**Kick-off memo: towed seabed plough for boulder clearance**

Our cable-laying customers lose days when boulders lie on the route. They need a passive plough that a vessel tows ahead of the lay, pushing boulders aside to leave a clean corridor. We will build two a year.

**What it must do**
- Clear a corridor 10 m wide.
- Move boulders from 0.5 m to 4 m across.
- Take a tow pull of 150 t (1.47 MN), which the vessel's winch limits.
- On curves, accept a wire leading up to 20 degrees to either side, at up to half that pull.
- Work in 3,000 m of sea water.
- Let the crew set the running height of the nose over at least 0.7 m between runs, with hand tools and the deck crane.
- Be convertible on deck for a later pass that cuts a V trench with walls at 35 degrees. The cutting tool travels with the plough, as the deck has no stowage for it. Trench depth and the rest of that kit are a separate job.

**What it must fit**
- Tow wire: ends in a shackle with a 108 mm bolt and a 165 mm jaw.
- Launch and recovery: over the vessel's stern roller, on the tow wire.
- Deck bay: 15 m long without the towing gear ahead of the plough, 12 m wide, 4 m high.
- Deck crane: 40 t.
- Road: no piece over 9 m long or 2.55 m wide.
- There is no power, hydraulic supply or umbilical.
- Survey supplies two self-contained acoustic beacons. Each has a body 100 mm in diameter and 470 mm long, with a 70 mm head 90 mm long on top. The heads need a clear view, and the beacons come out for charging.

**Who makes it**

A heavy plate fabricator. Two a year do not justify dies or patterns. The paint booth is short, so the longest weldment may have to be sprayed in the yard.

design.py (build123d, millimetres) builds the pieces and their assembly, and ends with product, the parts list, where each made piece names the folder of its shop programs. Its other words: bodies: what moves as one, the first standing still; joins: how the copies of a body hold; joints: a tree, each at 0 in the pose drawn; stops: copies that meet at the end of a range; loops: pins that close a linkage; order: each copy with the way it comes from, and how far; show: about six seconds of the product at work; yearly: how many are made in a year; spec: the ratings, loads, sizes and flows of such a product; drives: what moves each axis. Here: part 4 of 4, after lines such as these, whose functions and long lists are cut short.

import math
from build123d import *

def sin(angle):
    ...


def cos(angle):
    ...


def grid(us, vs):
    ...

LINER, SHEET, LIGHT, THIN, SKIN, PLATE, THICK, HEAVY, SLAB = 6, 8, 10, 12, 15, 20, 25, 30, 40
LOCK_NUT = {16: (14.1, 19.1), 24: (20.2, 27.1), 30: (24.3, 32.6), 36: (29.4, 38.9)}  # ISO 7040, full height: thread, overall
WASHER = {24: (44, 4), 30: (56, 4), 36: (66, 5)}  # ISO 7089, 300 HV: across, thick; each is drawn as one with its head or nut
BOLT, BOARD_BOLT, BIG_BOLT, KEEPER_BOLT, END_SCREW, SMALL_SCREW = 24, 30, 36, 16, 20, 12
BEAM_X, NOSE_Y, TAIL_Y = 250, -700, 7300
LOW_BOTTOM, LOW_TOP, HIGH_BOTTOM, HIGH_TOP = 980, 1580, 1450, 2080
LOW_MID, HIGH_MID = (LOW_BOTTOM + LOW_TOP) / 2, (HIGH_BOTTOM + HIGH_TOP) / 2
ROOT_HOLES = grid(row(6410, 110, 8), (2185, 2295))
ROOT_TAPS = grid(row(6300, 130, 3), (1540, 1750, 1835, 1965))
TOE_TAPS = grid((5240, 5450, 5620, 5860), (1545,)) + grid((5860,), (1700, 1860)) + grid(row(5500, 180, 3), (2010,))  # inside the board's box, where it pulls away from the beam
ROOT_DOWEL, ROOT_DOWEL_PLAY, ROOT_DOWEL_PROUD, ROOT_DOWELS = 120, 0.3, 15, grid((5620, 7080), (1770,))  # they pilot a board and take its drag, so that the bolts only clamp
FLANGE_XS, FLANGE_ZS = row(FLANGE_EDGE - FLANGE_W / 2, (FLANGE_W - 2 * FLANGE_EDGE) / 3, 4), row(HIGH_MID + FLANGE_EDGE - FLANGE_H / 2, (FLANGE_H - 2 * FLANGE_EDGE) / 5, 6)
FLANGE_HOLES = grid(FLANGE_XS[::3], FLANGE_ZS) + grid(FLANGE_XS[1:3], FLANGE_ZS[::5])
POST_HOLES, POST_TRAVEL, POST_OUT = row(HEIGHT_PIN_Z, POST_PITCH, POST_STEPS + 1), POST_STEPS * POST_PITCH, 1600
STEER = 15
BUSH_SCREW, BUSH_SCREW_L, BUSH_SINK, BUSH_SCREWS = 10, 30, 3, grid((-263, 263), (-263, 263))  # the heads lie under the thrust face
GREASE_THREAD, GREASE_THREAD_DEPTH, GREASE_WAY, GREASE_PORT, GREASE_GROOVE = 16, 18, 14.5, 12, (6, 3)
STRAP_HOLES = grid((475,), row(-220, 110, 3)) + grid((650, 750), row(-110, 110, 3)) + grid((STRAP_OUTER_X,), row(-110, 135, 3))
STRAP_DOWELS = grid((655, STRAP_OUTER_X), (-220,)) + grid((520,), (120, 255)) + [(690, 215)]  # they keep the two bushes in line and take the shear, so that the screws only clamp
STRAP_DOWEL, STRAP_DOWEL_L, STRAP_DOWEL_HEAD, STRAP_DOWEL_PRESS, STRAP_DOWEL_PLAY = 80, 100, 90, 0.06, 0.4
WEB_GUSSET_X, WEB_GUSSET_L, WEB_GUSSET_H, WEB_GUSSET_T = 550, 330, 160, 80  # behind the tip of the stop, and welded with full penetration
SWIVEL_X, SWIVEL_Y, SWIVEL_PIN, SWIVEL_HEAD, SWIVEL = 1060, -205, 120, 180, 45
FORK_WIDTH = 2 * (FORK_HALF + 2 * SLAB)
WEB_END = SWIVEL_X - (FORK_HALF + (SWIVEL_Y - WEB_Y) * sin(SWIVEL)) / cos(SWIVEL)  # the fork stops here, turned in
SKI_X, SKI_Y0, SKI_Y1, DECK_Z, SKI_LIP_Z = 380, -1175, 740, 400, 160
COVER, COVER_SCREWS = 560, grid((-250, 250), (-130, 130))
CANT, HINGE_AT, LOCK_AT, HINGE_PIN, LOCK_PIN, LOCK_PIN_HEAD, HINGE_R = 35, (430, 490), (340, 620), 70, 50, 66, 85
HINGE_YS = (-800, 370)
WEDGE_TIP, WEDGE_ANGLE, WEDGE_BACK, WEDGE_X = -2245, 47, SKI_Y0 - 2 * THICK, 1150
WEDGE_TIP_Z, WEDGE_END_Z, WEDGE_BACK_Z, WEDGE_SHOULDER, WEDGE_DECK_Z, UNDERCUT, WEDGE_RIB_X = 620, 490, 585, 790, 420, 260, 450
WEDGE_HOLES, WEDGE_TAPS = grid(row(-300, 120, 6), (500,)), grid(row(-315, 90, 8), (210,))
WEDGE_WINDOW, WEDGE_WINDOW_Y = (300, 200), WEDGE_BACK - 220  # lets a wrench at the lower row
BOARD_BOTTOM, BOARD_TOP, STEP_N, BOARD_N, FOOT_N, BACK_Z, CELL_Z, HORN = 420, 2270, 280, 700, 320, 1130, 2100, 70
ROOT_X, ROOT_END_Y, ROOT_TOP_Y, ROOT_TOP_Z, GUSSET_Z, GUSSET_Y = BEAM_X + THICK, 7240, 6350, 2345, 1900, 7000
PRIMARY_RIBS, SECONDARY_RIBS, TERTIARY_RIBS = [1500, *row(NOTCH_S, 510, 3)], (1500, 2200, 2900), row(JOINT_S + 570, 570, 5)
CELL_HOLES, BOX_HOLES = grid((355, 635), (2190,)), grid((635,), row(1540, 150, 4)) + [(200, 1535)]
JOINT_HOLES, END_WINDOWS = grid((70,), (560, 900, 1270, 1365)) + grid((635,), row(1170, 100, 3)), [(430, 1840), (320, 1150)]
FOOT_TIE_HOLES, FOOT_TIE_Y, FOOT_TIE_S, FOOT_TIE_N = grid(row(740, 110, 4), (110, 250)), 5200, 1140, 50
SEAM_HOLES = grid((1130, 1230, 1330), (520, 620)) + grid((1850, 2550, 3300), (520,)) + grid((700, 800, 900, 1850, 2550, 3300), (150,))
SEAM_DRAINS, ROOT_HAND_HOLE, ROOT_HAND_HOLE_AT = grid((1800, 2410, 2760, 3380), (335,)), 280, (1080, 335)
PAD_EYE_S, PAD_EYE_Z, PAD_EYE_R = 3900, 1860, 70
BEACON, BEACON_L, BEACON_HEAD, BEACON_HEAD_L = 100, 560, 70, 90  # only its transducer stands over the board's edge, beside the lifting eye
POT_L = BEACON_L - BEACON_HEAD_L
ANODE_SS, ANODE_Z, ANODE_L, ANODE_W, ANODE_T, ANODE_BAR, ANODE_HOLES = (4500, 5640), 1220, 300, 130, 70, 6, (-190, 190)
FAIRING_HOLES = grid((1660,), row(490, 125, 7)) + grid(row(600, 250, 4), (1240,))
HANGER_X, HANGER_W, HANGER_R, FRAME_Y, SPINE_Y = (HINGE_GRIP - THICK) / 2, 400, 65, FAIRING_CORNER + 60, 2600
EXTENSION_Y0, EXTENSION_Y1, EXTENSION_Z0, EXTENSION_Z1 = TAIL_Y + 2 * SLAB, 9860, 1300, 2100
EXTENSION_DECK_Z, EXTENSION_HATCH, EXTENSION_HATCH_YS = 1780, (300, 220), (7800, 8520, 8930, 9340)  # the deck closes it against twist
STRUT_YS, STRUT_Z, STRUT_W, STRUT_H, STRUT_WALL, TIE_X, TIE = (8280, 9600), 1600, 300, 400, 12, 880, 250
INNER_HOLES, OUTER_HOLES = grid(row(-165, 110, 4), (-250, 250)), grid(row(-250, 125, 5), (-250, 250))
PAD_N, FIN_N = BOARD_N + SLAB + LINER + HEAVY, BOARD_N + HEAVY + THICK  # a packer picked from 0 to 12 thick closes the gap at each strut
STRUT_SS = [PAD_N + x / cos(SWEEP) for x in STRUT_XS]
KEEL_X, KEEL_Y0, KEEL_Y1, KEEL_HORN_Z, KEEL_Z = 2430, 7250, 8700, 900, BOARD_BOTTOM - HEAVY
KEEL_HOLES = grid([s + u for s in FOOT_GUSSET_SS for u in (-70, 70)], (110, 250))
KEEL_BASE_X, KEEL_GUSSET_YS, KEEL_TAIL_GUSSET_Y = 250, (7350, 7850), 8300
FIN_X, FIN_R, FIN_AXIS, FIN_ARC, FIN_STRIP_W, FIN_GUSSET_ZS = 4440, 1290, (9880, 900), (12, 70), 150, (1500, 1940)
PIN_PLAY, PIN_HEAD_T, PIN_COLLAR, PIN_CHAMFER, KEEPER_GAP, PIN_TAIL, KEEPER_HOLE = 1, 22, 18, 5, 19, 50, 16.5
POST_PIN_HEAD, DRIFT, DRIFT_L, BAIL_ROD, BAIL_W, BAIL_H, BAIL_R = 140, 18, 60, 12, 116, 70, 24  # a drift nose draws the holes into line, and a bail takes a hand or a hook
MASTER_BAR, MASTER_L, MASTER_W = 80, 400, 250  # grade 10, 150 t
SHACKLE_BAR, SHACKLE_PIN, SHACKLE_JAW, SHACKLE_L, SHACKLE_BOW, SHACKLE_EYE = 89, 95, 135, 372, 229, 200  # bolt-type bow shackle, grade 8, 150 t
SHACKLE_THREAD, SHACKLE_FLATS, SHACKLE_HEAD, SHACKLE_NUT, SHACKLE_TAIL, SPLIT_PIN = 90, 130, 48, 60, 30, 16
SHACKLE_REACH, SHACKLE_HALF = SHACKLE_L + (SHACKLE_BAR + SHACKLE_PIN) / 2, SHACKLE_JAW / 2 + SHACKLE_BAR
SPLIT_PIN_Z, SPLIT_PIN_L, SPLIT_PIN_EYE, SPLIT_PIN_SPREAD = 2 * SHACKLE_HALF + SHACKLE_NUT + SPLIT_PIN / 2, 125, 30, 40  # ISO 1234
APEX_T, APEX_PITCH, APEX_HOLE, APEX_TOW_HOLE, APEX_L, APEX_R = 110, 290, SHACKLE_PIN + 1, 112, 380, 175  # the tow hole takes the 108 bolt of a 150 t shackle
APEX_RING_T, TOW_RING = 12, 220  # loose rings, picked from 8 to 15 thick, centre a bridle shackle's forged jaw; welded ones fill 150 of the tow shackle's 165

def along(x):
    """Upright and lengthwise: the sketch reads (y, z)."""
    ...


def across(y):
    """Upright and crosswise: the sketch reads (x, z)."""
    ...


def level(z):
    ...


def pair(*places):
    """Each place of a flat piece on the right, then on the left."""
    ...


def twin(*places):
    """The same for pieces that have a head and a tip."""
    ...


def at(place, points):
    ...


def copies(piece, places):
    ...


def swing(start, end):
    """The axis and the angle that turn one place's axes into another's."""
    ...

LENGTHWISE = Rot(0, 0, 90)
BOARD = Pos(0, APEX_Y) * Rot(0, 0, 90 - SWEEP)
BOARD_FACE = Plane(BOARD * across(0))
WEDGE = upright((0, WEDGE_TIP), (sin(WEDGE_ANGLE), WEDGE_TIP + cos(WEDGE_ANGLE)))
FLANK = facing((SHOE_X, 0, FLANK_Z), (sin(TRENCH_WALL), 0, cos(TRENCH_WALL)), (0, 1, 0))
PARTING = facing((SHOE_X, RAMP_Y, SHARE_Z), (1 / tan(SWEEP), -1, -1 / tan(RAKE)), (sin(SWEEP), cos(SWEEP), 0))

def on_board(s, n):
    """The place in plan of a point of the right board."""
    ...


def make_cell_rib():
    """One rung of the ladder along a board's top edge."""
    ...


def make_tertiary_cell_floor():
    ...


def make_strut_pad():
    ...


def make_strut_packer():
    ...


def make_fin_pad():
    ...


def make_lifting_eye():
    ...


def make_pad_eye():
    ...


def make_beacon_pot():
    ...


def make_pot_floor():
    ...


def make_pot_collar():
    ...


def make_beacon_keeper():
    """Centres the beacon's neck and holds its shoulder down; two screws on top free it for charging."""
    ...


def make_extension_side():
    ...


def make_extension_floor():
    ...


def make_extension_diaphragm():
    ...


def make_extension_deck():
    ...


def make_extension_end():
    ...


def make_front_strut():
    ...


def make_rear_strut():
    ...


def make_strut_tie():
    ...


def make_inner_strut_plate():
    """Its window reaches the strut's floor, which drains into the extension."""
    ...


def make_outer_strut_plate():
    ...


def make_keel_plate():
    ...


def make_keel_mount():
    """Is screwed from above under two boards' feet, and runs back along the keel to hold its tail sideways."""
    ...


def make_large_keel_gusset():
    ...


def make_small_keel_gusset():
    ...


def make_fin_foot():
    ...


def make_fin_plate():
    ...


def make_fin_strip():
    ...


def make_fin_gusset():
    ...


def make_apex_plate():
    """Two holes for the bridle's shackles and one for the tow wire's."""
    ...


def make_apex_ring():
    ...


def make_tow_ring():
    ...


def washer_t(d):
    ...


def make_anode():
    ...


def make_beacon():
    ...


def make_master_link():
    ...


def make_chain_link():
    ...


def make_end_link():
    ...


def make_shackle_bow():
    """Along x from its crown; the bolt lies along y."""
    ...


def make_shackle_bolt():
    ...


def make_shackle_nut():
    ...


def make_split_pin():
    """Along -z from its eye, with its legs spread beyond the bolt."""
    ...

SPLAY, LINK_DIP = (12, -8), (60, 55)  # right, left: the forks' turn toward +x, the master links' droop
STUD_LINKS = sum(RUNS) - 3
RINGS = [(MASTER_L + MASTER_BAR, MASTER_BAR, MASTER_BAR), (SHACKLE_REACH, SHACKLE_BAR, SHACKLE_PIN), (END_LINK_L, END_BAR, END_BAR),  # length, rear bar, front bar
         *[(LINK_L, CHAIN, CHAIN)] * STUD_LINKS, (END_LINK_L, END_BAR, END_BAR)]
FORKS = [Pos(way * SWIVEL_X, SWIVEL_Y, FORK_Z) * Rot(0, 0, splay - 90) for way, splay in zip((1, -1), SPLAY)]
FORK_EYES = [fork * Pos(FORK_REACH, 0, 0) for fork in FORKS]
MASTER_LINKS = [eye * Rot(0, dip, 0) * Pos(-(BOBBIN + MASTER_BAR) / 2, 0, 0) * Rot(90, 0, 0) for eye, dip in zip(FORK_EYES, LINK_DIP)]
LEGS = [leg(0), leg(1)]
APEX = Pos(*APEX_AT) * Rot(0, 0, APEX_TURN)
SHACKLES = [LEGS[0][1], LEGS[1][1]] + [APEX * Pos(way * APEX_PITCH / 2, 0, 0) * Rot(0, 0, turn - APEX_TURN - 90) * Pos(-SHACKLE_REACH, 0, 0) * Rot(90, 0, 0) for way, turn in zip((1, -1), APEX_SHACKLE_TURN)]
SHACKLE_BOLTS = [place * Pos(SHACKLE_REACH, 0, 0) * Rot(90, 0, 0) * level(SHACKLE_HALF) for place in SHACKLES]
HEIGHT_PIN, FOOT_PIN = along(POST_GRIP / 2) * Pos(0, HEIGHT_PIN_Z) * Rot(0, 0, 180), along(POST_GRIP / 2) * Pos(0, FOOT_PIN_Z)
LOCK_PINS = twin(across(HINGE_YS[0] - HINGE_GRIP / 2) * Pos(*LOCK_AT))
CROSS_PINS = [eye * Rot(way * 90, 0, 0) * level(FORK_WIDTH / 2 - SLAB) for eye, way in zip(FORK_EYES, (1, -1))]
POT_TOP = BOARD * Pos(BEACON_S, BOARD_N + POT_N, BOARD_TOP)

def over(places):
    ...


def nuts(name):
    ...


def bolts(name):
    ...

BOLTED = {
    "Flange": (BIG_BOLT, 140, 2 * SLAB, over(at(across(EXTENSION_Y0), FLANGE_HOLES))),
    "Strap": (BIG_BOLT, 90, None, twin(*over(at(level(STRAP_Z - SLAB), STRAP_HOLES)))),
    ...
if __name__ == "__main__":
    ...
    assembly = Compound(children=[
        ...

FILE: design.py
        *copies(make_tertiary_cell_floor(), pair(BOARD * level(CELL_Z + SHEET / 2))),  # Tertiary cell floor
        *copies(make_cell_rib(), pair(*[BOARD * along(s) for s in TERTIARY_RIBS])),  # Tertiary cell rib
        *copies(make_strut_pad(), pair(*at(BOARD * across(BOARD_N + SLAB / 2), grid(STRUT_SS, (STRUT_Z,))))),  # Strut pad
        *copies(make_strut_packer(), pair(*at(BOARD * across(BOARD_N + SLAB + LINER / 2), grid(STRUT_SS, (STRUT_Z,))))),  # Strut packer
        *copies(make_fin_pad(), pair(BOARD * across(BOARD_N + HEAVY / 2))),  # Fin pad
        *copies(make_lifting_eye(), pair(BOARD * across(BOARD_N + SLAB / 2))),  # Lifting eye
        *copies(make_pad_eye(), pair(BOARD * along(PAD_EYE_S))),  # Pad eye
        *copies(make_anode(), twin(*over(at(BOARD * across(BOARD_N), grid(ANODE_SS, (ANODE_Z,)))))),  # Anode
        *copies(make_pot_floor(), twin(POT_TOP * level(-POT_L - SHEET / 2))),  # Pot floor
        *copies(make_beacon_pot(), twin(POT_TOP * level(-(POT_L + SKIN) / 2))),  # Beacon pot
        *copies(make_pot_collar(), twin(POT_TOP * level(-SKIN / 2))),  # Pot collar
        *copies(make_beacon(), twin(POT_TOP * level(-POT_L))),  # Beacon
        *copies(make_beacon_keeper(), twin(POT_TOP * level(SHEET / 2))),  # Beacon keeper
        *copies(make_extension_side(), pair(along(BEAM_X - PLATE / 2))),  # Extension side
        level(EXTENSION_Z0 + THIN / 2) * make_extension_floor(),  # Extension floor
        *copies(make_extension_diaphragm(), [across(y) for y in STRUT_YS]),  # Extension diaphragm
        level(EXTENSION_DECK_Z + THIN / 2) * make_extension_deck(),  # Extension deck
        across(EXTENSION_Y1 - LIGHT / 2) * make_extension_end(),  # Extension end
        *copies(make_front_strut(), [Pos(0, STRUT_YS[0], STRUT_Z) * turn for turn in (Location(), Rot(0, 180, 0))]),  # Front strut
        *copies(make_rear_strut(), [Pos(0, STRUT_YS[1], STRUT_Z) * turn for turn in (Location(), Rot(0, 180, 0))]),  # Rear strut
        *copies(make_strut_tie(), twin(Pos(TIE_X, 0, STRUT_Z + STRUT_H / 2 - 2 * STRUT_WALL - TIE / 2) * LENGTHWISE)),  # Strut tie
        *copies(make_inner_strut_plate(), pair(*at(along(BEAM_X + THICK / 2), grid(STRUT_YS, (STRUT_Z,))))),  # Inner strut plate
        *copies(make_outer_strut_plate(), pair(*at(BOARD * across(PAD_N - HEAVY / 2), grid(STRUT_SS, (STRUT_Z,))))),  # Outer strut plate
        *copies(make_keel_plate(), pair(along(KEEL_X))),  # Keel plate

        *copies(make_keel_mount(), pair(level(KEEL_Z + HEAVY / 2))),  # Keel mount
        *copies(make_large_keel_gusset(), pair(*[Pos(KEEL_X, 0, KEEL_Z) * p for y in KEEL_GUSSET_YS for p in pair(across(y) * Pos(SLAB / 2, 0))])),  # Large keel gusset
        *copies(make_small_keel_gusset(), pair(*[Pos(KEEL_X, 0, KEEL_Z) * p for p in pair(across(KEEL_TAIL_GUSSET_Y) * Pos(SLAB / 2, 0))])),  # Small keel gusset
        *copies(make_fin_foot(), pair(BOARD * across(FIN_N - THICK / 2))),  # Fin foot
        *copies(make_fin_plate(), pair(along(FIN_X))),  # Fin plate
        *copies(make_fin_strip(), twin(Pos(FIN_X, *FIN_AXIS) * LENGTHWISE * Rot(0, -FIN_ARC[0], 0))),  # Fin strip
        *copies(make_fin_gusset(), pair(*[level(z) for z in FIN_GUSSET_ZS])),  # Fin gusset
        *copies(make_master_link(), MASTER_LINKS),  # Master link
        *copies(make_shackle_bow(), SHACKLES),  # Shackle bow
        *copies(make_shackle_bolt(), SHACKLE_BOLTS),  # Shackle bolt
        *copies(make_shackle_nut(), over([place * level(-2 * SHACKLE_HALF) for place in SHACKLE_BOLTS])),  # Shackle nut
        *copies(make_split_pin(), [place * level(-SPLIT_PIN_Z) * along(SHACKLE_THREAD / 2) for place in SHACKLE_BOLTS]),  # Split pin
        *copies(make_chain_link(), LEGS[0][3:-1] + LEGS[1][3:-1]),  # Chain link
        *copies(make_end_link(), [places[k] for k in (2, -1) for places in LEGS]),  # Chain end link
        APEX * make_apex_plate(),  # Apex plate
        *copies(make_apex_ring(), [APEX * Pos(x * APEX_PITCH / 2, 0, z * (APEX_T + APEX_RING_T) / 2) for z in (1, -1) for x in (1, -1)]),  # Apex ring
        *copies(make_tow_ring(), [APEX * Pos(0, -APEX_L, z * (APEX_T + PLATE) / 2) for z in (1, -1)]),  # Tow ring
        *bolts("Flange"),  # Flange bolt
        *nuts("Flange"),  # Flange nut
        *bolts("Strap"),  # Strap screw
        *bolts("Cross pin"),  # Cross pin screw
        *bolts("Keeper"),  # Keeper screw
        *bolts("Cover"),  # Cover screw
        *bolts("Wedge"),  # Wedge bolt
        *nuts("Wedge"),  # Wedge nut
        *bolts("Wedge foot"),  # Wedge foot screw
        *bolts("Root"),  # Root bolt
        *nuts("Root"),  # Root nut
        *bolts("Beam"),  # Beam screw
        *bolts("Seam"),  # Seam screw
        *bolts("Splice"),  # Splice bolt
        *nuts("Splice"),  # Splice nut
        *bolts("Foot tie"),  # Foot tie bolt
        *nuts("Foot tie"),  # Foot tie nut
        *bolts("Joint"),  # Joint bolt
        *nuts("Joint"),  # Joint nut
        *bolts("Fairing"),  # Fairing bolt
        *nuts("Fairing"),  # Fairing nut
        *bolts("Strut"),  # Strut bolt
        *nuts("Strut"),  # Strut nut
        *bolts("Pad"),  # Pad screw
        *bolts("Keel"),  # Keel screw
        *bolts("Beacon"),  # Beacon screw
        *bolts("Fin"),  # Fin screw
        *bolts("Anode"),  # Anode bolt
        *nuts("Anode"),  # Anode nut
        *bolts("Head pin"),  # Head pin bolt
        *nuts("Head pin"),  # Head pin nut
        *bolts("Height pin"),  # Height pin bolt
        *nuts("Height pin"),  # Height pin nut
        *bolts("Lock pin"),  # Lock pin bolt
        *nuts("Lock pin"),  # Lock pin nut
        *bolts("Foot pin"),  # Foot pin bolt
        *nuts("Foot pin"),  # Foot pin nut
        *bolts("Share pin"),  # Share pin bolt
        *nuts("Share pin"),  # Share pin nut
        *bolts("Hinge pin"),  # Hinge pin bolt
        *nuts("Hinge pin"),  # Hinge pin nut
    ])

# ---- Materials ----
S355, WEAR_STEEL, PIN_STEEL, BRONZE, COMPOSITE = "structural steel S355", "wear steel 450 HB", "alloy steel 42CrMo4", "phosphor bronze", "phenolic laminate"
YELLOW, OXIDE, GALVANISED = "#f7b500 paint", "#5c2c1e paint", "zinc steel"
STAINLESS_STEEL, STRAP_STEEL = "stainless steel 316", "structural steel S690QL"
STAINLESS = {"finish": "stainless steel", "material": STAINLESS_STEEL}
THREADS = {KEEPER_BOLT: (2, 45, 1.3, 36), BOLT: (3, 180, 3, 160), BOARD_BOLT: (3.5, 320, 5, 290), BIG_BOLT: (4, 550, 7, 500)}  # pitch, and the grams of a head, a millimetre of shank and a nut, with washers


def made(material, finish, *names, **more):
    return {name: {"folder": name.lower().replace(" ", "_"), "material": material, "finish": finish, **more} for name in names}


def bought(name, finish, material, grams, **more):
    return {"bought": name, "finish": finish, "material": material, "grams": grams, **more}


def thread(male, d, pitch, z0, z1):
    return [{"male": male, "d": d, "pitch": pitch, "from": [0, 0, z0], "to": [0, 0, z1]}]


def fastener(name):
    return f"{name} bolt" if BOLTED[name][2] else f"{name} screw"


def hexagon_parts(name, d, length, grip, _):
    """All are class 8.8, which cathodic protection doesn't embrittle. A through bolt has plain shank where its plates meet."""
    parts, under_head, washer = {fastener(name): {"bought": f"ISO4017 M{d}x{length}"}}, washer_t(d), ", with hardened washer" * (d in WASHER)
    if d in WASHER:
        pitch, head, shank, _ = THREADS[d]
        kind, threaded = ("DIN 931 hexagon bolt", 2 * d + (6 if length <= 125 else 12)) if grip else ("ISO 4017 hexagon screw", length - under_head)
        parts[fastener(name)] = bought(f"{kind} M{d}x{length} 8.8{washer}", GALVANISED, "steel", head + shank * length, threads=thread(True, d, pitch, under_head + threaded - length, under_head - length))
    if grip:
        pitch, _, _, nut = THREADS[d]
        parts[f"{name} nut"] = bought(f"ISO 7040 nylon-insert lock nut M{d} class 8{washer}", GALVANISED, "steel", nut, threads=thread(False, d, pitch, under_head, under_head + LOCK_NUT[d][0]))
    return parts


PIECES = {
    **made(S355, YELLOW, "Beam side", "Beam top", "Beam bottom", "Low diaphragm", "Diaphragm", "Socket wall", "Socket liner", "Slot wall", "Cross tube", "Trunnion",
           "Post ear", "Fork pocket", "Roller rib", "Rib boss", "Share cheek", "Share boss", "Cheek tab", "Side extension right", "Side extension left",
           "Side extension cover", "Side extension front", "Share bearer", "Thrust block", "Flange", "Ridge plate", "Ridge hip", "Throat plate", "Hood", "Front bulkhead",
           "Rear bulkhead", "Rear wall", "Front head cheek", "Rear head cheek", "Steering stop", "Stop rib", "Head pin collar", "Yoke bridge",
           "Yoke shoulder", "Shoulder gusset", "Arm top right", "Arm top left", "Arm floor", "Front web", "Rear web", "Pocket wall", "Arm end wall", "Swivel keeper",
           "Keeper stop", "Fork hub", "Fork spacer", "Fork side", "Fork cheek", "Fork boss", "Post side", "Post face", "Post cap", "Foot packer", "Ski side",
           "Ski deck", "Ski rib", "Ski tail", "Centre socket cheek", "Outer socket cheek", "Socket cover", "Centre ski front", "Outer ski front", "Ski guard", "Ski lip",
           "Lashing lug", "Cross plate", "Hinge lug", "Front ski arm", "Rear ski arm", "Hinge pin collar", "Wedge back", "Wedge sole", "Wedge deck", "Wedge centre rib",
           "Wedge side rib", "Share tongue", "Share centre rib", "Share shoe", "Front share rib", "Rear share rib", "Share pin collar", "Fairing top",
           "Fairing front", "Fairing side", "Fairing back", "Fairing frame", "Fairing spine", "Fairing hanger", "Primary root", "Primary floor", "Primary rib",
           "Primary end", "Root skin", "Primary skin", "Root ledge", "Primary ledge", "Primary back", "Root gusset", "Splice plate", "Secondary root", "Secondary skin",
           "Secondary top", "Secondary foot", "Secondary back", "Secondary stringer", "Secondary rib", "Secondary end", "Foot gusset", "Foot tie", "Tertiary stringer",
           "Tertiary rib", "Tertiary end", "Tertiary tip", "Tertiary lower skin", "Tertiary upper skin", "Tertiary ledge", "Tertiary foot", "Tertiary back", "Strut pad",
           "Fin pad", "Lifting eye", "Pad eye", "Extension side", "Extension floor", "Extension diaphragm", "Extension deck", "Extension end", "Beacon pot",
           "Front strut", "Rear strut", "Strut tie", "Inner strut plate", "Outer strut plate", "Keel mount", "Large keel gusset", "Small keel gusset",
           "Fin foot", "Fin plate", "Fin strip", "Fin gusset", "Tail diaphragm", "Root dowel", "Collar wall", "Web gusset", "Cross pin keeper", "Rib flange", "Pot floor",
           "Pot collar"),
    **made(S355, GALVANISED, "Strap shim", "Strut packer", "Apex ring"),
    **made(STAINLESS_STEEL, "stainless steel", "Trunnion sleeve", "Thrust ring", "Hinge washer", "Head washer", "Share washer", "Beacon keeper"),
    **made(S355, OXIDE, "Tertiary cell floor", "Primary cell floor"),
    **made(S355, YELLOW, "Primary cell rib", folder="cell_rib"),
    **made(S355, OXIDE, "Tertiary cell rib", folder="cell_rib"),
    **made(WEAR_STEEL, YELLOW, "Ski sole", "Ski runner", "Wedge face", "Wedge nose", "Share point", "Share heel", "Share ramp", "Parting plate", "Share flank right",
           "Share flank left", "Shin plate", "Short wear plate", "Inner wear plate", "Middle wear plate", "Outer wear plate", "Belly", "Keel plate", "Mouth ring"),
    **made(STRAP_STEEL, YELLOW, "Yoke strap"),
    **made(PIN_STEEL, GALVANISED, "Swivel pin", "Strap dowel"),
    **made(PIN_STEEL, "#6b6257 paint", "Head pin", "Cross pin", "Post pin", "Hinge pin", "Lock pin", "Share pin", "Link bobbin"),
    **made(S355, "#6b6257 paint", "Pin bail"),
    **made(S355, "#e8ecf2 paint", "Apex plate", "Tow ring"),
    **made(COMPOSITE, "#6b5a3a plastic", "Steering bush"),
    **made(BRONZE, "bronze", "Swivel bush"),
    "Grease nipple": bought("button head grease nipple M16x1.5", "stainless steel", STAINLESS_STEEL, 25, threads=thread(True, GREASE_THREAD, 1.5, 0, -8)),
    "Bush screw": {"bought": f"ISO10642 M{BUSH_SCREW}x{BUSH_SCREW_L}", **STAINLESS},
    "Split pin": bought(f"ISO 1234 split pin {SPLIT_PIN} x {SPLIT_PIN_L}", "stainless steel", STAINLESS_STEEL, 240, set=True),
    "Anode": bought("bolt-on aluminium anode 7 kg", "aluminium", "aluminium", 7000),
    "Beacon": bought("self-contained acoustic positioning beacon 3000 m", "black plastic", "aluminium", 7000),
    "Master link": bought(f"master link {MASTER_BAR} x {MASTER_W} x {MASTER_L}, grade 10, WLL 150 t", "#d8352a paint", "steel", 53000),
    "Shackle bow": bought("bow of a bolt-type shackle, grade 8, WLL 150 t", GALVANISED, "steel", 76000),
    "Shackle bolt": bought("bolt of a bow shackle, grade 8, WLL 150 t", GALVANISED, "steel", 27000, threads=thread(True, SHACKLE_THREAD, 6, 2 - 2 * SHACKLE_HALF, -2 * SHACKLE_HALF - SHACKLE_NUT - SHACKLE_TAIL)),
    "Shackle nut": bought("nut of a bow shackle, grade 8, WLL 150 t", GALVANISED, "steel", 3900, threads=thread(False, SHACKLE_THREAD, 6, 0, SHACKLE_NUT)),
    "Chain link": bought("stud link chain 70 mm, grade R3", "#7a4c3c paint", "steel", 29500),
    "Chain end link": bought("open end link of 70 mm stud link chain, grade R3", "#7a4c3c paint", "steel", 43000),
    **{piece: entry for name, size in BOLTED.items() for piece, entry in hexagon_parts(name, *size).items()},
}

# ---- Weldments and the order of assembly ----
UP, DOWN, RIGHT, LEFT, FORE, AFT = (0, 0, 1), (0, 0, -1), (1, 0, 0), (-1, 0, 0), (0, -1, 0), (0, 1, 0)
HANDS, ASIDE, SIDES = ("right", "left"), (RIGHT, LEFT), (0, 1)
FAR, JOINS, WELDMENTS = 4000, [], {}
DRAW_POST_PIN, DRAW_LOCK_PIN = 540, 170


def some(piece, *numbers):
    return [f"{piece}-{k}" for k in numbers or (1,)]


def first(piece, count):
    return some(piece, *range(1, count + 1))


def on(side, piece, count=1):
    """The copies on one side, of a piece whose copies go right, left, right, left."""
    return some(piece, *range(1 + side, 2 * count + 1, 2))


def handed(side, way):
    x, y, z = way
    return (-x if side else x, y, z)


def put(names, way=None, travel=FAR):
    return {"put": names, "from": list(way), "travel": travel} if way else {"put": names}


def move(way, travel=FAR):
    return [v * travel for v in way]


def weldment(name, *rows):
    """Rows in the welder's order: the plates, the way they come from, and what each is arc welded to."""
    # The seams that locate a plate are listed, without their beads; the plate that closes a box is welded from outside only, and free edges are ground round
    JOINS.extend([plate, other, "weld"] for plates, _, others in rows for plate in plates for other in others)
    WELDMENTS[name] = [plate for plates, _, _ in rows for plate in plates]
    return {"group": name, "steps": [put(plates, way) for plates, way, _ in rows]}


def with_steps(group, *steps):
    return {**group, "steps": group["steps"] + list(steps)}


def fit(group, way, travel=FAR):
    return [group, put(["@" + group["group"]], way, travel)]


def fasten(name, numbers=(), bolt_way=(), nut_way=()):
    """Steps for those bolts of a joint, or for all. Bolts that point the same way go in together; the ways lead out of a box."""
    _, length, grip, places = BOLTED[name]
    ways = {}
    for k in numbers or range(1, len(places) + 1):
        ways.setdefault(tuple(round(v, 6) for v in Plane(places[k - 1]).z_dir), []).append(k)
    steps = [{"put": some(fastener(name), *ks), "path": [move(way, length + 1), *bolt_way]} for way, ks in ways.items()]
    return steps + [{"put": some(f"{name} nut", *ks), "path": [move(way, grip - length - 2), *nut_way]} for way, ks in ways.items() if grip]


def bolts_on(side, start, end):
    return range(2 * start + 1 + side, 2 * end + 1, 2)


def pinned(name, pins, numbers, way, travel, collars=None):
    """Pins, their collars and the cross bolts."""
    return [put(pins, way, travel), put(collars or some(f"{name} collar", *numbers), [-v for v in way], PIN_TAIL + DRIFT_L * bool(collars) + 2), *fasten(name, numbers)]


def listed(steps):
    return [copy for step in steps for copy in (listed(step["steps"]) if "group" in step else step["put"]) if copy[0] != "@"]


def chassis():
    bottom, top, sides, walls = some("Beam bottom"), some("Beam top"), first("Beam side", 2), first("Socket wall", 2)
    cross_walls = first("Diaphragm", 5) + first("Low diaphragm", 2) + some("Tail diaphragm") + walls
    rows = [(bottom, None, []), (cross_walls, UP, bottom), (first("Slot wall", 2), UP, bottom + some("Diaphragm", 3, 4)), (first("Socket liner", 2), UP, bottom + walls),
            *[(on(s, "Beam side"), ASIDE[s], bottom + cross_walls) for s in SIDES], (some("Stop rib"), UP, sides + walls[:1] + some("Low diaphragm")),
            *[(on(s, "Root dowel", len(ROOT_DOWELS)) + on(s, "Steering stop"), ASIDE[s], on(s, "Beam side")) for s in SIDES],
            (first("Cross tube", 2), RIGHT, sides), (top, UP, sides), (some("Flange"), AFT, sides + top + bottom)]
    for k, way, face in ((1, UP, top), (2, DOWN, bottom)):
        rows += [(some("Trunnion", k), way, face), (some("Thrust ring", k), way, face), (some("Trunnion sleeve", k), way, some("Trunnion", k) + some("Thrust ring", k))]
    rows += [(first("Post ear", 2), DOWN, some("Trunnion", 2)), (first("Collar wall", 2), DOWN, some("Trunnion", 2) + first("Post ear", 2)),
             (some("Mouth ring"), DOWN, first("Post ear", 2) + first("Collar wall", 2)),
             (first("Fork pocket", 2), DOWN, bottom), (some("Roller rib"), DOWN, bottom + first("Fork pocket", 2)),
             (first("Share cheek", 2), DOWN, bottom), (some("Thrust block") + some("Share bearer"), UP, top)]
    for s in SIDES:
        tower = some(f"Side extension {HANDS[s]}")
        rows += [(on(s, "Rib boss", 7), ASIDE[s], some("Roller rib")), (on(s, "Share boss"), ASIDE[s], on(s, "Share cheek")),
                 (on(s, "Cheek tab"), DOWN, bottom + on(s, "Share cheek")), (tower, ASIDE[s], on(s, "Beam side") + some("Flange") + some("Share bearer")),
                 (on(s, "Throat plate"), UP, top), (on(s, "Ridge plate"), UP, on(s, "Beam side") + on(s, "Throat plate") + some("Ridge plate")[:s])]
    towers = some("Side extension right") + some("Side extension left")
    return weldment("chassis", *rows, (some("Ridge hip"), UP, top + first("Ridge plate", 2)),
                    (some("Side extension cover"), UP, towers + some("Share bearer")), (some("Side extension front"), UP, towers + top))


def head_box():
    hood, front, rear, wall = some("Hood"), some("Front bulkhead"), some("Rear bulkhead"), some("Rear wall")
    return weldment("head box", (hood, None, []), (front + rear + wall, DOWN, hood), (first("Front head cheek", 2), DOWN, hood + front),
                    (first("Rear head cheek", 2), DOWN, rear + wall))


def strap_dowels(s):
    """They come in by the fork's pocket, or by the arm's open root and over the gusset."""
    lift = move(UP, STRAP_DOWEL_L + WEB_GUSSET_H + 10)
    return [{"put": [dowel], "path": [lift, move(FORE, 600)] if x > WEB_END else [lift, move(ASIDE[1 - s], x), move(DOWN, 1000)]}
            for dowel, (x, _) in zip(on(s, "Strap dowel", len(STRAP_DOWELS)), STRAP_DOWELS)]


def yoke():
    rows = [(some("Yoke bridge"), None, [])]
    for s in SIDES:
        top, webs = some(f"Arm top {HANDS[s]}"), on(s, "Front web") + on(s, "Rear web")
        rows += [(on(s, "Yoke shoulder"), ASIDE[s], some("Yoke bridge")), (top, DOWN, on(s, "Yoke shoulder")),
                 *[(some("Shoulder gusset", k + s), way, top + on(s, "Yoke shoulder") + some("Yoke bridge")) for k, way in ((1, FORE), (3, AFT))], (webs, DOWN, top),
                 (on(s, "Pocket wall"), DOWN, top + webs), (on(s, "Arm end wall"), DOWN, top + webs[1:]),
                 (on(s, "Web gusset"), DOWN, webs[:1]), (on(s, "Arm floor"), DOWN, webs + on(s, "Web gusset") + on(s, "Pocket wall") + on(s, "Arm end wall")), (on(s, "Keeper stop"), DOWN, on(s, "Arm floor"))]
    JOINS.extend([["Steering bush-1", "Yoke bridge-1", "press"], ["Steering bush-2", "Yoke strap-1", "press"],
                  *[[dowel, *on(s, "Arm floor"), "press"] for s in SIDES for dowel in on(s, "Strap dowel", len(STRAP_DOWELS))]])
    return with_steps(weldment("yoke", *rows), *strap_dowels(0), *strap_dowels(1),
                      put(some("Steering bush", 1), DOWN, 900), put(some("Bush screw", 1, 2, 3, 4), DOWN, 40), put(some("Grease nipple", 3), FORE, 30))


def fork(s):
    hub, spacer, axis = on(s, "Fork hub"), on(s, "Fork spacer"), Plane(FORKS[s]).y_dir
    rows = [(hub, None, []), (spacer, UP, hub)]
    for k, way in enumerate((axis, -axis)):
        side, cheek = some("Fork side", 1 + s + 2 * k), some("Fork cheek", 1 + s + 2 * k)
        rows += [(side, way, hub + spacer), (cheek, way, side), (some("Fork boss", 1 + 2 * s + k), way, cheek)]
    bushes = on(s, "Swivel bush", 2)
    JOINS.extend([bush, *hub, "press"] for bush in bushes)
    return with_steps(weldment(f"{HANDS[s]} fork", *rows), put(bushes[:1], UP, 150), put(bushes[1:], DOWN, 150))


def post():
    sides = first("Post side", 2)
    return weldment("post", (sides[:1], None, []), (first("Post face", 2), LEFT, sides[:1]), (sides[1:], LEFT, first("Post face", 2)), (some("Post cap"), UP, sides))


def height_pin():
    return weldment("height pin", (some("Post pin"), None, []), (some("Pin bail"), RIGHT, some("Post pin")))


def ski(k, cheeks, front):
    """The box that all three skis share."""
    sole, ribs, sides = some("Ski sole", k), some("Ski rib", 2 * k - 1, 2 * k), some("Ski side", 2 * k - 1, 2 * k)
    return [(sole, None, []), (some("Ski runner", 2 * k - 1, 2 * k), DOWN, sole), (ribs, UP, sole), (cheeks, UP, sole + ribs), (sides, UP, sole + ribs), (some("Ski deck", k), UP, sides + cheeks),
            (some("Ski tail", k), AFT, sides + some("Ski deck", k)), (front, FORE, sides + some("Ski deck", k))]


def centre_ski():
    return weldment("centre ski", *ski(1, first("Centre socket cheek", 2), some("Centre ski front")), (first("Cross plate", 2) + first("Hinge lug", 4), UP, some("Ski deck")))


def outer_ski(s):
    wall, lip = some("Ski side", (3, 6)[s]), on(s, "Ski lip")
    group = weldment(f"{HANDS[s]} ski", *ski(2 + s, on(s, "Outer socket cheek", 2), on(s, "Outer ski front")), (lip, ASIDE[s], wall), (on(s, "Ski guard"), ASIDE[s], wall + lip),
                     (on(s, "Lashing lug"), ASIDE[s], lip), (on(s, "Front ski arm") + on(s, "Rear ski arm"), UP, some("Ski deck", 2 + s)))
    return with_steps(group, put(on(s, "Socket cover"), UP, 500), *fasten("Cover", bolts_on(s, 0, len(COVER_SCREWS))))


def wedge_head():
    sole, back, faces = some("Wedge sole"), some("Wedge back"), first("Wedge face", 2)
    return weldment("wedge head", (sole, None, []), (back, AFT, sole), (some("Wedge centre rib") + first("Wedge side rib", 2), UP, sole + back), (some("Wedge deck"), UP, back),
                    (some("Wedge nose"), FORE, sole + some("Wedge deck")), *[(on(s, "Wedge face"), handed(s, WEDGE.z_dir), sole + back + some("Wedge deck") + some("Wedge nose")) for s in SIDES])


def share():
    tongue, ribs, shoe, ramp = some("Share tongue"), first("Share centre rib", 2), some("Share shoe"), some("Share ramp")
    rows = [(tongue, None, []), *[(on(s, "Share centre rib"), ASIDE[s], tongue) for s in SIDES], (shoe, UP, ribs), (some("Share heel"), UP, shoe),
            (ramp, FORE, ribs), (some("Share point"), UP, shoe + ramp)]
    for s in SIDES:
        cross = on(s, "Front share rib") + on(s, "Rear share rib")
        rows += [(cross, ASIDE[s], on(s, "Share centre rib")), (on(s, "Parting plate"), handed(s, PARTING.z_dir), cross + ramp),
                 (some(f"Share flank {HANDS[s]}"), handed(s, FLANK.z_dir), shoe + on(s, "Parting plate") + cross), (on(s, "Shin plate"), ASIDE[s], tongue + some("Shin plate")[:s])]
    return weldment("share", *rows)


def fairing():
    """Built upside down on its top, and closed by the belly."""
    top, spines, frames = some("Fairing top"), first("Fairing spine", 2), first("Fairing frame", 2)
    fronts, sides, backs = first("Fairing front", 2), first("Fairing side", 2), first("Fairing back", 2)
    rows = [(top, None, []), (spines, DOWN, top)]
    for s in SIDES:
        rows += [(on(s, "Fairing frame"), DOWN, top + on(s, "Fairing spine")), (on(s, "Fairing side"), DOWN, top + on(s, "Fairing frame")),
                 (on(s, "Fairing front"), DOWN, top + on(s, "Fairing side") + fronts[:s]), (on(s, "Fairing back"), AFT, top + on(s, "Fairing side"))]
    return weldment("fairing", *rows, (some("Belly"), DOWN, fronts + sides + backs + spines + frames), (first("Fairing hanger", 2), UP, top))


def board_ways(s):
    """From before the board, from behind it and from its tip."""
    return handed(s, BOARD_FACE.z_dir), handed(s, -BOARD_FACE.z_dir), handed(s, BOARD_FACE.x_dir)


def rib_flanges(s, ribs, start):
    return [(some("Rib flange", 1 + s + 2 * k), board_ways(s)[1], [rib]) for k, rib in enumerate(ribs, start)]


def primary_board(s):
    face, rear, _ = board_ways(s)
    root, floor, ribs, end, back, cells = on(s, "Primary root"), on(s, "Primary floor"), on(s, "Primary rib", 4), on(s, "Primary end"), on(s, "Primary back"), on(s, "Primary cell floor")
    return weldment(f"{HANDS[s]} primary board", (floor, None, []), (root, ASIDE[1 - s], floor), (ribs + end, UP, floor), (back, AFT, root + floor + ribs + end),
                    (cells, UP, back + ribs + end), (on(s, "Root skin"), face, root + cells + ribs[:1]), (on(s, "Primary skin"), face, on(s, "Root skin") + cells + ribs[2:] + end),
                    (on(s, "Root ledge"), UP, root + on(s, "Root skin")), (on(s, "Primary ledge"), UP, on(s, "Primary skin") + end),
                    (on(s, "Primary cell rib", 4), UP, cells + back), (on(s, "Root gusset"), AFT, root + back), (on(s, "Splice plate"), rear, back))


def secondary_board(s):
    face, rear, _ = board_ways(s)
    skin, root, ribs = on(s, "Secondary skin"), on(s, "Secondary root"), on(s, "Secondary rib", 3) + on(s, "Secondary end")
    return weldment(f"{HANDS[s]} secondary board", (skin, None, []), (root, ASIDE[1 - s], skin), (on(s, "Secondary stringer"), rear, skin), (ribs, rear, skin), (on(s, "Secondary foot"), DOWN, skin + root + ribs),
                    (some("Foot gusset", 1 + s), rear, skin + on(s, "Secondary foot")),
                    (on(s, "Secondary top"), UP, skin + root + ribs), (on(s, "Secondary back"), AFT, root + ribs + on(s, "Secondary top")),
                    *rib_flanges(s, ribs[:-1], 0), (on(s, "Short wear plate") + on(s, "Inner wear plate") + on(s, "Middle wear plate"), face, skin))


def tertiary_board(s):
    face, rear, _ = board_ways(s)
    skins, upper, back, cells = on(s, "Tertiary lower skin", 2), on(s, "Tertiary upper skin"), on(s, "Tertiary back"), on(s, "Tertiary cell floor")
    stringer, inner, end, tip = on(s, "Tertiary stringer"), on(s, "Tertiary rib", 5), on(s, "Tertiary end"), on(s, "Tertiary tip")
    ribs = inner + end + tip
    group = weldment(f"{HANDS[s]} tertiary board", (stringer, None, []), (skins, face, stringer), (end + inner[:2], rear, skins[:1]), (inner[2:3], rear, skins), (inner[3:] + tip, rear, skins[1:]),
                     (on(s, "Tertiary foot"), DOWN, skins + ribs), (some("Foot gusset", 3 + s), rear, skins[:1] + on(s, "Tertiary foot")), (upper, face, ribs),
                     (on(s, "Tertiary ledge"), UP, upper + skins + ribs), (cells, UP, upper + ribs), (back, rear, cells + ribs), (on(s, "Tertiary cell rib", 5), UP, cells + upper + back),
                     *rib_flanges(s, inner + tip, len(SECONDARY_RIBS)), (on(s, "Strut pad", 2) + on(s, "Fin pad") + on(s, "Lifting eye") + on(s, "Pot floor") + on(s, "Pot collar"), rear, back),
                     (on(s, "Beacon pot"), rear, on(s, "Pot floor") + on(s, "Pot collar")), *[([plate], face, [skin]) for plate, skin in zip(on(s, "Outer wear plate", 2), skins)], (on(s, "Pad eye"), face, upper))
    return with_steps(group, put(on(s, "Anode", 2), rear, 200), *fasten("Anode", bolts_on(s, 0, 4)))


def extension():
    floor, deck, walls = some("Extension floor"), some("Extension deck"), first("Extension diaphragm", 2) + some("Extension end")
    return weldment("extension", (floor, None, []), (walls, UP, floor), *[(on(s, "Extension side"), ASIDE[s], floor + walls) for s in SIDES],
                    (deck, UP, first("Extension side", 2) + walls[:2]), (some("Flange", 2), FORE, first("Extension side", 2) + floor))


def bracing(s):
    tie, struts, (face, _, _) = on(s, "Strut tie"), on(s, "Front strut") + on(s, "Rear strut"), board_ways(s)
    rows = [(tie, None, []), (struts, UP, tie)]
    for k in (0, 1):
        rows += [(some("Inner strut plate", 1 + s + 2 * k), ASIDE[1 - s], struts[k:k + 1]), (some("Outer strut plate", 1 + s + 2 * k), face, struts[k:k + 1])]
    return weldment(f"{HANDS[s]} bracing", *rows)


def keel(s):
    plate, mount = on(s, "Keel plate"), on(s, "Keel mount")
    return weldment(f"{HANDS[s]} keel", (plate, None, []), (mount, UP, plate), (on(s, "Large keel gusset", 4) + on(s, "Small keel gusset", 2), DOWN, plate + mount))


def fin(s):
    foot, plate = on(s, "Fin foot"), on(s, "Fin plate")
    return weldment(f"{HANDS[s]} fin", (foot, None, []), (plate, AFT, foot), (on(s, "Fin gusset", 2), AFT, foot + plate), (on(s, "Fin strip"), (0, cos(45), sin(45)), plate))


def skid():
    JOINS.extend([packer, "Ski deck-1", "weld"] for packer in first("Foot packer", 2))
    steps = [centre_ski(), put(["@centre ski"]), *fit(post(), UP), put(first("Foot packer", 2), UP, DECK_Z), *[put(some("Hinge washer", k, k + 1), UP, 200) for k in (11, 13)],
             *pinned("Foot pin", some("Post pin", 2), (1,), RIGHT, DRAW_POST_PIN, some("Hinge pin collar", 6))]
    for s in SIDES:
        steps += fit(outer_ski(s), ASIDE[s])
    steps += [put(first("Hinge washer", 8), UP, 400)]
    steps += pinned("Hinge pin", first("Hinge pin", 2), (1, 2), FORE, DRAW_LOCK_PIN) + pinned("Hinge pin", some("Hinge pin", 3, 4), (3, 4), FORE, DRAW_LOCK_PIN)
    wedge_foot = []
    for k, (x, _) in enumerate(WEDGE_TAPS, 1):
        to_window = (math.copysign(WEDGE_RIB_X / 2, x) - x, WEDGE_WINDOW_Y - WEDGE_BACK + 45, 0)
        wedge_foot += fasten("Wedge foot", [k], [list(to_window), move(UP, 1000)])
    return {"group": "skid", "steps": [*steps, put(first("Lock pin", 2), FORE, DRAW_LOCK_PIN), *fasten("Lock pin"), *fit(wedge_head(), FORE), *fasten("Wedge"), *wedge_foot]}


def links(s):
    return some("Chain end link", 1 + s) + some("Chain link", *range(s * STUD_LINKS + 1, (s + 1) * STUD_LINKS + 1)) + some("Chain end link", 3 + s)


def shackle(k):
    return some("Shackle bow", k) + some("Shackle bolt", k) + some("Shackle nut", k) + some("Split pin", k)


def close_shackle(k):
    way = Plane(SHACKLE_BOLTS[k - 1]).z_dir
    return [put(some("Shackle bolt", k), way, 425), put(some("Shackle nut", k), -way, 100), put(some("Split pin", k), Plane(SHACKLE_BOLTS[k - 1]).x_dir, SPLIT_PIN_L + 10)]


def bridle_leg(s):
    """The bow is held square to the master link, passed over its bar and swung into line."""
    link, bow = Plane(MASTER_LINKS[s]), SHACKLES[s]
    square = MASTER_LINKS[s] * Pos(RINGS[0][0] - 25, 0, -SHACKLE_BOW / 2) * Rot(90, 0, 0) * Rot(0, 0, 90)
    axis, angle = swing(bow, square)
    crown = link.from_local_coords((RINGS[0][0], 0))
    swung = crown + (bow.position - crown).rotate(Axis((0, 0, 0), axis), angle)
    hook = {"put": some("Shackle bow", 1 + s), "turn": {"at": list(crown), "axis": list(axis), "angle": angle}, "path": [list(square.position - swung), move(-link.z_dir, 600)]}
    chain = [{"put": [ring], "in_place": "threaded"} for ring in links(s)]
    return {"group": f"{HANDS[s]} leg", "steps": [put(on(s, "Master link")), hook, {"put": on(s, "Link bobbin"), "path": [move(link.x_dir, 60), move(link.z_dir, 200)]}, chain[0], *close_shackle(1 + s), *chain[1:-1], put(some("Shackle bow", 3 + s), UP, 400), chain[-1]]}


ORDER = [chassis(), put(["@chassis"]), *fit(yoke(), UP),
         *fit({"group": "strap", "steps": [put(some("Yoke strap")), put(some("Steering bush", 2), UP, 100), put(some("Bush screw", 5, 6, 7, 8), UP, 40),
                                           put(some("Grease nipple", 4), FORE, 30), put(first("Strap shim", 2), UP, 100)]}, DOWN, 500),
         *fasten("Strap"),
         *fit(head_box(), UP), {"put": some("Head washer", 1, 2), "path": [move(FORE, 185), move(DOWN, 400)]}, put(some("Head washer", 3, 4), DOWN, 400),
         *pinned("Head pin", first("Head pin", 2), (1, 2), RIGHT, 700)]
for s in SIDES:
    ORDER += [*fit(fork(s), Plane(FORKS[s]).x_dir, 900), put(on(s, "Swivel pin"), UP, 450), put(on(s, "Swivel keeper"), DOWN, 50), put(on(s, "Grease nipple"), UP, 30)]
ORDER += [*fasten("Keeper"), *fit(skid(), DOWN), *fit(height_pin(), RIGHT, DRAW_POST_PIN), *fasten("Height pin")]
for s in SIDES:
    ORDER += fit(primary_board(s), ASIDE[s])
for s in SIDES:
    ORDER += fasten("Root", bolts_on(s, 0, len(ROOT_HOLES)), nut_way=[move(ASIDE[1 - s], 100), move(UP, 150), move(AFT)])
    ORDER += fasten("Beam", bolts_on(s, 0, len(ROOT_TAPS)), [move(ASIDE[s], 150), move(AFT)])
    hole_x, hole_y = on_board(*ROOT_HAND_HOLE_AT)
    for k, (y, _) in sorted(enumerate(TOE_TAPS, len(ROOT_TAPS)), key=lambda tap: -abs(tap[1][0] - hole_y)):
        ORDER += fasten("Beam", bolts_on(s, k, k + 1), [move(AFT, hole_y - y), move(ASIDE[s], hole_x - ROOT_X - SLAB), move(DOWN, HIGH_BOTTOM)])
ORDER += [*fit(share(), UP), put(first("Share washer", 2), DOWN, 300), *pinned("Share pin", some("Share pin"), (1,), RIGHT, 280)]
for s in SIDES:
    ORDER += fit(secondary_board(s), DOWN)
    for k, (along_board, n) in enumerate(SEAM_HOLES):
        way_out = move(AFT, 350) if along_board < SECONDARY_RIBS[0] else move(board_ways(s)[1], BOARD_N - n)
        ORDER += fasten("Seam", bolts_on(s, k, k + 1), [move(DOWN, 500), way_out, move(DOWN)])
ORDER += [*fasten("Splice"), *fit(fairing(), DOWN, 1500), {"put": some("Hinge washer", 9, 10), "path": [move(DOWN, 145), move(AFT, HANGER_W), move(RIGHT, 1500)]},
          *pinned("Hinge pin", some("Hinge pin", 5), (5,), RIGHT, 170)]
for s in SIDES:
    _, rear, tip = board_ways(s)
    ORDER += fasten("Fairing", bolts_on(s, 0, 7), nut_way=[move(rear, 330), move(DOWN)])
    for start, end, aside in ((7, 8, 300), (8, len(FAIRING_HOLES), 50)):
        ORDER += fasten("Fairing", bolts_on(s, start, end), nut_way=[move(tip, aside), move(rear, 330), move(DOWN)])
ORDER += [put(some("Foot tie"), DOWN, 400)]
for s in SIDES:
    ORDER += fasten("Foot tie", bolts_on(s, 0, len(FOOT_TIE_HOLES)), nut_way=[move(UP, 60), move(AFT, 1000)])
ORDER += fit(extension(), AFT)

for k, (x, z) in enumerate(FLANGE_HOLES, 1):
    lowest, boxed_in = z == FLANGE_ZS[0], abs(x) < BEAM_X and z < EXTENSION_DECK_Z
    ORDER += fasten("Flange", [k], [[-x, EXTENSION_HATCH_YS[0] - EXTENSION_Y0 - 80, 0], move(UP)] * boxed_in, [move(DOWN if lowest else UP)])
for s in SIDES:
    _, rear, tip = board_ways(s)
    ORDER += fit(tertiary_board(s), tip)
    for k, (n, z) in enumerate(CELL_HOLES + JOINT_HOLES + BOX_HOLES):
        from_below = [move(rear, END_WINDOWS[0][0] - n), move(DOWN, z)]
        window = [move(rear, END_WINDOWS[0][0] - n), move(UP, END_WINDOWS[0][1] - z), move(tip, 250), move(DOWN, END_WINDOWS[0][1])]
        bolt_way = [move(UP)] if z > CELL_Z else from_below
        ORDER += fasten("Joint", bolts_on(s, k, k + 1), bolt_way, window if (n, z) in BOX_HOLES else bolt_way)
for s in SIDES:
    ORDER += [*fit(bracing(s), AFT), put(on(s, "Strut packer", 2), UP, 1200), *fit(keel(s), DOWN, 1000), *fasten("Keel", bolts_on(s, 0, len(KEEL_HOLES)), [move(board_ways(s)[1], 1000)]), *fit(fin(s), AFT)]
for k, (strut_y, (u, v)) in enumerate(grid(STRUT_YS, INNER_HOLES)):
    y = strut_y + u
    boxed_in = STRUT_Z + v < EXTENSION_DECK_Z and y < STRUT_YS[1]
    hatch = min(EXTENSION_HATCH_YS, key=lambda h: ((h > STRUT_YS[0]) != (y > STRUT_YS[0]), abs(h - y)))
    for s in SIDES:
        ORDER += fasten("Strut", bolts_on(s, k, k + 1), nut_way=[move(ASIDE[1 - s], 180), *[move(AFT, hatch - y)] * boxed_in, move(UP)])
ORDER += [*fasten("Pad"), *fasten("Fin"), put(first("Beacon", 2), UP, BEACON_L), put(first("Beacon keeper", 2), UP, 2 * BEACON_HEAD_L), *fasten("Beacon")]
for s in SIDES:
    inboard = Plane(CROSS_PINS[s]).z_dir
    ORDER += [*fit(bridle_leg(s), (Plane(FORKS[s]).x_dir + Vector(UP)).normalized()), put(on(s, "Cross pin"), inboard, FORK_WIDTH), put(on(s, "Cross pin keeper"), -inboard, 2 * SLAB),
              *fasten("Cross pin", (2 * s + 1, 2 * s + 2))]
ORDER += [*fit(weldment("apex", (some("Apex plate"), None, []), (some("Tow ring", 1), UP, some("Apex plate")), (some("Tow ring", 2), DOWN, some("Apex plate"))), FORE, 600),
          *[put(on(s, "Apex ring", 2), ASIDE[s], 400) for s in SIDES], *close_shackle(3), *close_shackle(4)]

# ---- What moves. The skid stands on the deck; the chassis rides on its post ----
BODIES = {"skid": [],
          "yoke": WELDMENTS["yoke"] + some("Yoke strap") + first("Steering bush", 2) + first("Bush screw", 2 * len(BUSH_SCREWS)) + first("Strap dowel", 2 * len(STRAP_DOWELS))
          + [c for piece in ("Swivel pin", "Swivel keeper", "Strap shim") for c in first(piece, 2)] + first("Grease nipple", 4) + first("Strap screw", 2 * len(STRAP_HOLES)) + first("Keeper screw", 4),
          "height pin": WELDMENTS["height pin"]}
JOINTS, STOPS, NUTS_OFF, BOLTS_OUT = [], [], {}, {}


def joint(name, kind, parent, child, point, axis, **more):
    return {"name": name, "type": kind, "on": parent, "moves": child, "at": list(point), "axis": list(axis), **more}


def group(name):
    return listed([step for step in ORDER if step.get("group") == name])


def drawn_pin(name, parent, kind, k, pin, seat, place, travel):
    """A pin that is drawn by hand, once its lock nut is off and its cross bolt out. Gives the moves that draw it."""
    (d, length, grip, places), bolt, nut = BOLTED[kind], f"{kind} bolt-{k}", f"{kind} nut-{k}"
    head, pitch = Plane(places[k - 1]), THREADS[d][0]
    draw = length + PIN_CHAMFER
    off, out = {f"{name} nut": 360 * (length - grip + draw) / pitch}, {f"{name} bolt": draw}  # the nut is taken so far off that it stays clear of the pin
    BODIES.update({f"{name} bolt": [bolt], f"{name} nut": [nut]})
    JOINTS.extend([joint(name, "slide", parent, name, place.position, Plane(place).z_dir, range=[0, travel], comes_out=True, after=off | out, holds_by=[bolt, seat[1]]),
                   joint(f"{name} bolt", "slide", name, f"{name} bolt", head.origin, head.z_dir, range=[0, draw], comes_out=True, after=off, holds_by=[nut, bolt]),
                   joint(f"{name} nut", "screw", f"{name} bolt", f"{name} nut", head.origin, -head.z_dir, pitch=pitch, range=[0, *off.values()], comes_out=True)])
    STOPS.extend([{"joint": name, "at": 0, "between": [pin, seat[0]]}, {"joint": f"{name} bolt", "at": 0, "between": [bolt, pin]}])
    NUTS_OFF.update(off)
    BOLTS_OUT.update(out)
    return off | out | {name: travel}


TOW_LIFT, BRIDLE = 38, []
LIFTED, IN_LINE = {"right cross pin": TOW_LIFT}, {f"{hand} swivel": -splay for hand, splay in zip(HANDS, SPLAY)}
DRAWN_IN = {name: turn / 4 for name, turn in IN_LINE.items()}
for s, hand in enumerate(HANDS):
    rings, crown = some("Shackle bolt", 1 + s) + links(s), Plane(MASTER_LINKS[s] * Pos(RINGS[0][0], 0, 0))
    BODIES |= {f"{hand} master link": on(s, "Master link") + on(s, "Link bobbin"), f"{hand} chain": shackle(1 + s) + links(s)}
    JOINS += [[a, b, "linked"] for a, b in (BODIES[f"{hand} master link"], *zip(rings, rings[1:]))]
    BRIDLE += [joint(f"{hand} cross pin", "hinge", f"{hand} fork", f"{hand} master link", FORK_EYES[s].position, -Plane(FORKS[s]).y_dir, range=[0, LINK_DIP[s] + 90], holds_by="load", after=DRAWN_IN),
               joint(f"{hand} shackle", "hinge", f"{hand} master link", f"{hand} chain", crown.origin, crown.y_dir, slack=True, holds_by="load")]
BODIES["right chain"] += shackle(3) + WELDMENTS["apex"] + first("Apex ring", 4) + shackle(4)
JOINS += [["Chain end link-3", "Shackle bow-3", "linked"]]
LOOPS = [{"between": ["left chain", "right chain"], "type": "ball", "at": list(SHACKLES[3].position), "axis": list(Plane(SHACKLES[3]).x_dir)}]

# The post is pinned at five settings over POST_TRAVEL; the rest of its range draws it out of the socket.
# To change the setting, the crane lifts the nose by the master links, and the chassis is packed on stands before a hand goes to the pin.
UNPINNED = drawn_pin("height pin", "chassis", "Height pin", 1, "Post pin-1", first("Post ear", 2), HEIGHT_PIN, DRAW_POST_PIN)
JOINTS += [joint("post", "slide", "skid", "chassis", (0, 0, LOW_MID), UP, range=[0, POST_OUT], comes_out=True, after=UNPINNED, holds_by=["Post pin-1", "Post side-1"]),
           joint("steer", "hinge", "chassis", "yoke", (0, 0, LOW_MID), UP, range=[-STEER, STEER], holds_by="load", after=LIFTED)]
STOPS += [{"joint": "steer", "at": -STEER, "between": ["Front web-1", "Steering stop-1"]}, {"joint": "steer", "at": STEER, "between": ["Front web-2", "Steering stop-2"]},
          {"joint": "post", "at": 0, "between": ["Centre socket cheek-1", "Mouth ring-1"]}]
for s, hand in enumerate(HANDS):
    way = 1 - 2 * s
    BODIES |= {f"{hand} fork": group(f"{hand} fork") + on(s, "Cross pin") + on(s, "Cross pin keeper") + some("Cross pin screw", 2 * s + 1, 2 * s + 2),
               f"{hand} ski": WELDMENTS[f"{hand} ski"] + on(s, "Socket cover") + on(s, "Cover screw", len(COVER_SCREWS)), f"{hand} lock pin": on(s, "Lock pin")}
    unlocked = drawn_pin(f"{hand} lock pin", "skid", "Lock pin", 1 + s, f"Lock pin-{1 + s}", first("Cross plate", 2), LOCK_PINS[s], DRAW_LOCK_PIN)
    # The swivel's stops are the fork's own. Turned in, a level bridle leg meets the hood about 10 degrees sooner
    # A ski is too heavy to cant by hand: it is slung from its eyes before the lock pin is drawn
    JOINTS += [joint(f"{hand} swivel", "hinge", "yoke", f"{hand} fork", FORKS[s].position, UP, range=[-SWIVEL - SPLAY[s], SWIVEL - SPLAY[s]], holds_by="load", after={f"{hand} cross pin": LINK_DIP[s]}),
               joint(f"{hand} cant", "hinge", "skid", f"{hand} ski", (way * HINGE_AT[0], HINGE_YS[0], HINGE_AT[1]), (0, -way, 0), range=[0, CANT],
                     after={**UNPINNED, "post": POST_TRAVEL, **unlocked}, holds_by=on(s, "Lock pin") + on(s, "Front ski arm"))]
    STOPS += [{"joint": f"{hand} swivel", "at": way * SWIVEL - SPLAY[s], "between": some("Fork side", (1, 4)[s]) + on(s, "Arm end wall")},
              {"joint": f"{hand} swivel", "at": -way * SWIVEL - SPLAY[s], "between": some("Fork side", (3, 2)[s]) + on(s, "Front web")},
              {"joint": f"{hand} cant", "at": 0, "between": some("Ski side", (4, 5)[s]) + on(s, "Ski side")},
              {"joint": f"{hand} cant", "at": CANT, "between": on(s, "Front ski arm") + some("Ski deck")}]
JOINTS += BRIDLE
MOVED = {copy for body in BODIES.values() for copy in body} | set(group("skid"))
BODIES["chassis"] = [copy for copy in listed(ORDER) if copy not in MOVED]


def swivelled(angle):
    return {name: value + angle for name, value in IN_LINE.items()}


LOCKS, CANTS = ({f"{hand} {name}": value for hand in HANDS} for name, value in (("lock pin", DRAW_LOCK_PIN), ("cant", CANT)))
SHOW = [{"move": LIFTED | IN_LINE, "seconds": 1.2}, {"move": {"steer": STEER, **swivelled(-STEER)}, "seconds": 0.8}, {"move": {"steer": -STEER, **swivelled(STEER)}, "seconds": 1.3},
        {"move": {"steer": 0, **IN_LINE, **NUTS_OFF}, "seconds": 0.7}, {"move": BOLTS_OUT, "seconds": 0.3}, {"move": {"height pin": DRAW_POST_PIN, **LOCKS}, "seconds": 0.4},
        {"move": {"post": POST_TRAVEL}, "seconds": 1}, {"move": CANTS, "seconds": 0.8}]

CLEARED_WIDTH, TOW_RATING = 10000, 1_470_000  # mm, and newtons on the tow wire

# There is no supply and no wiring: each beacon runs on its own battery.
product = {
    "name": "SCAR subsea plough, boulder-clearing form",
    "yearly": 2,
    "pieces": PIECES,
    "bodies": BODIES,
    "joins": JOINS,
    "joints": JOINTS,
    "stops": STOPS,
    "loops": LOOPS,
    "drives": [],  # it is towed; no axis is driven
    "order": ORDER,
    "show": SHOW,
    "spec": {"grams": 30_000_000,
             "size": [CLEARED_WIDTH, None, None],
             "loads": [{"on": "Cross pin-1", "newtons": TOW_RATING, "way": list(FORE)},  # with the yoke on its stop, one leg takes the whole tow
                       {"joint": "steer", "newton_metres": round(TOW_RATING * SWIVEL_X / 1000, -4)}]},
}
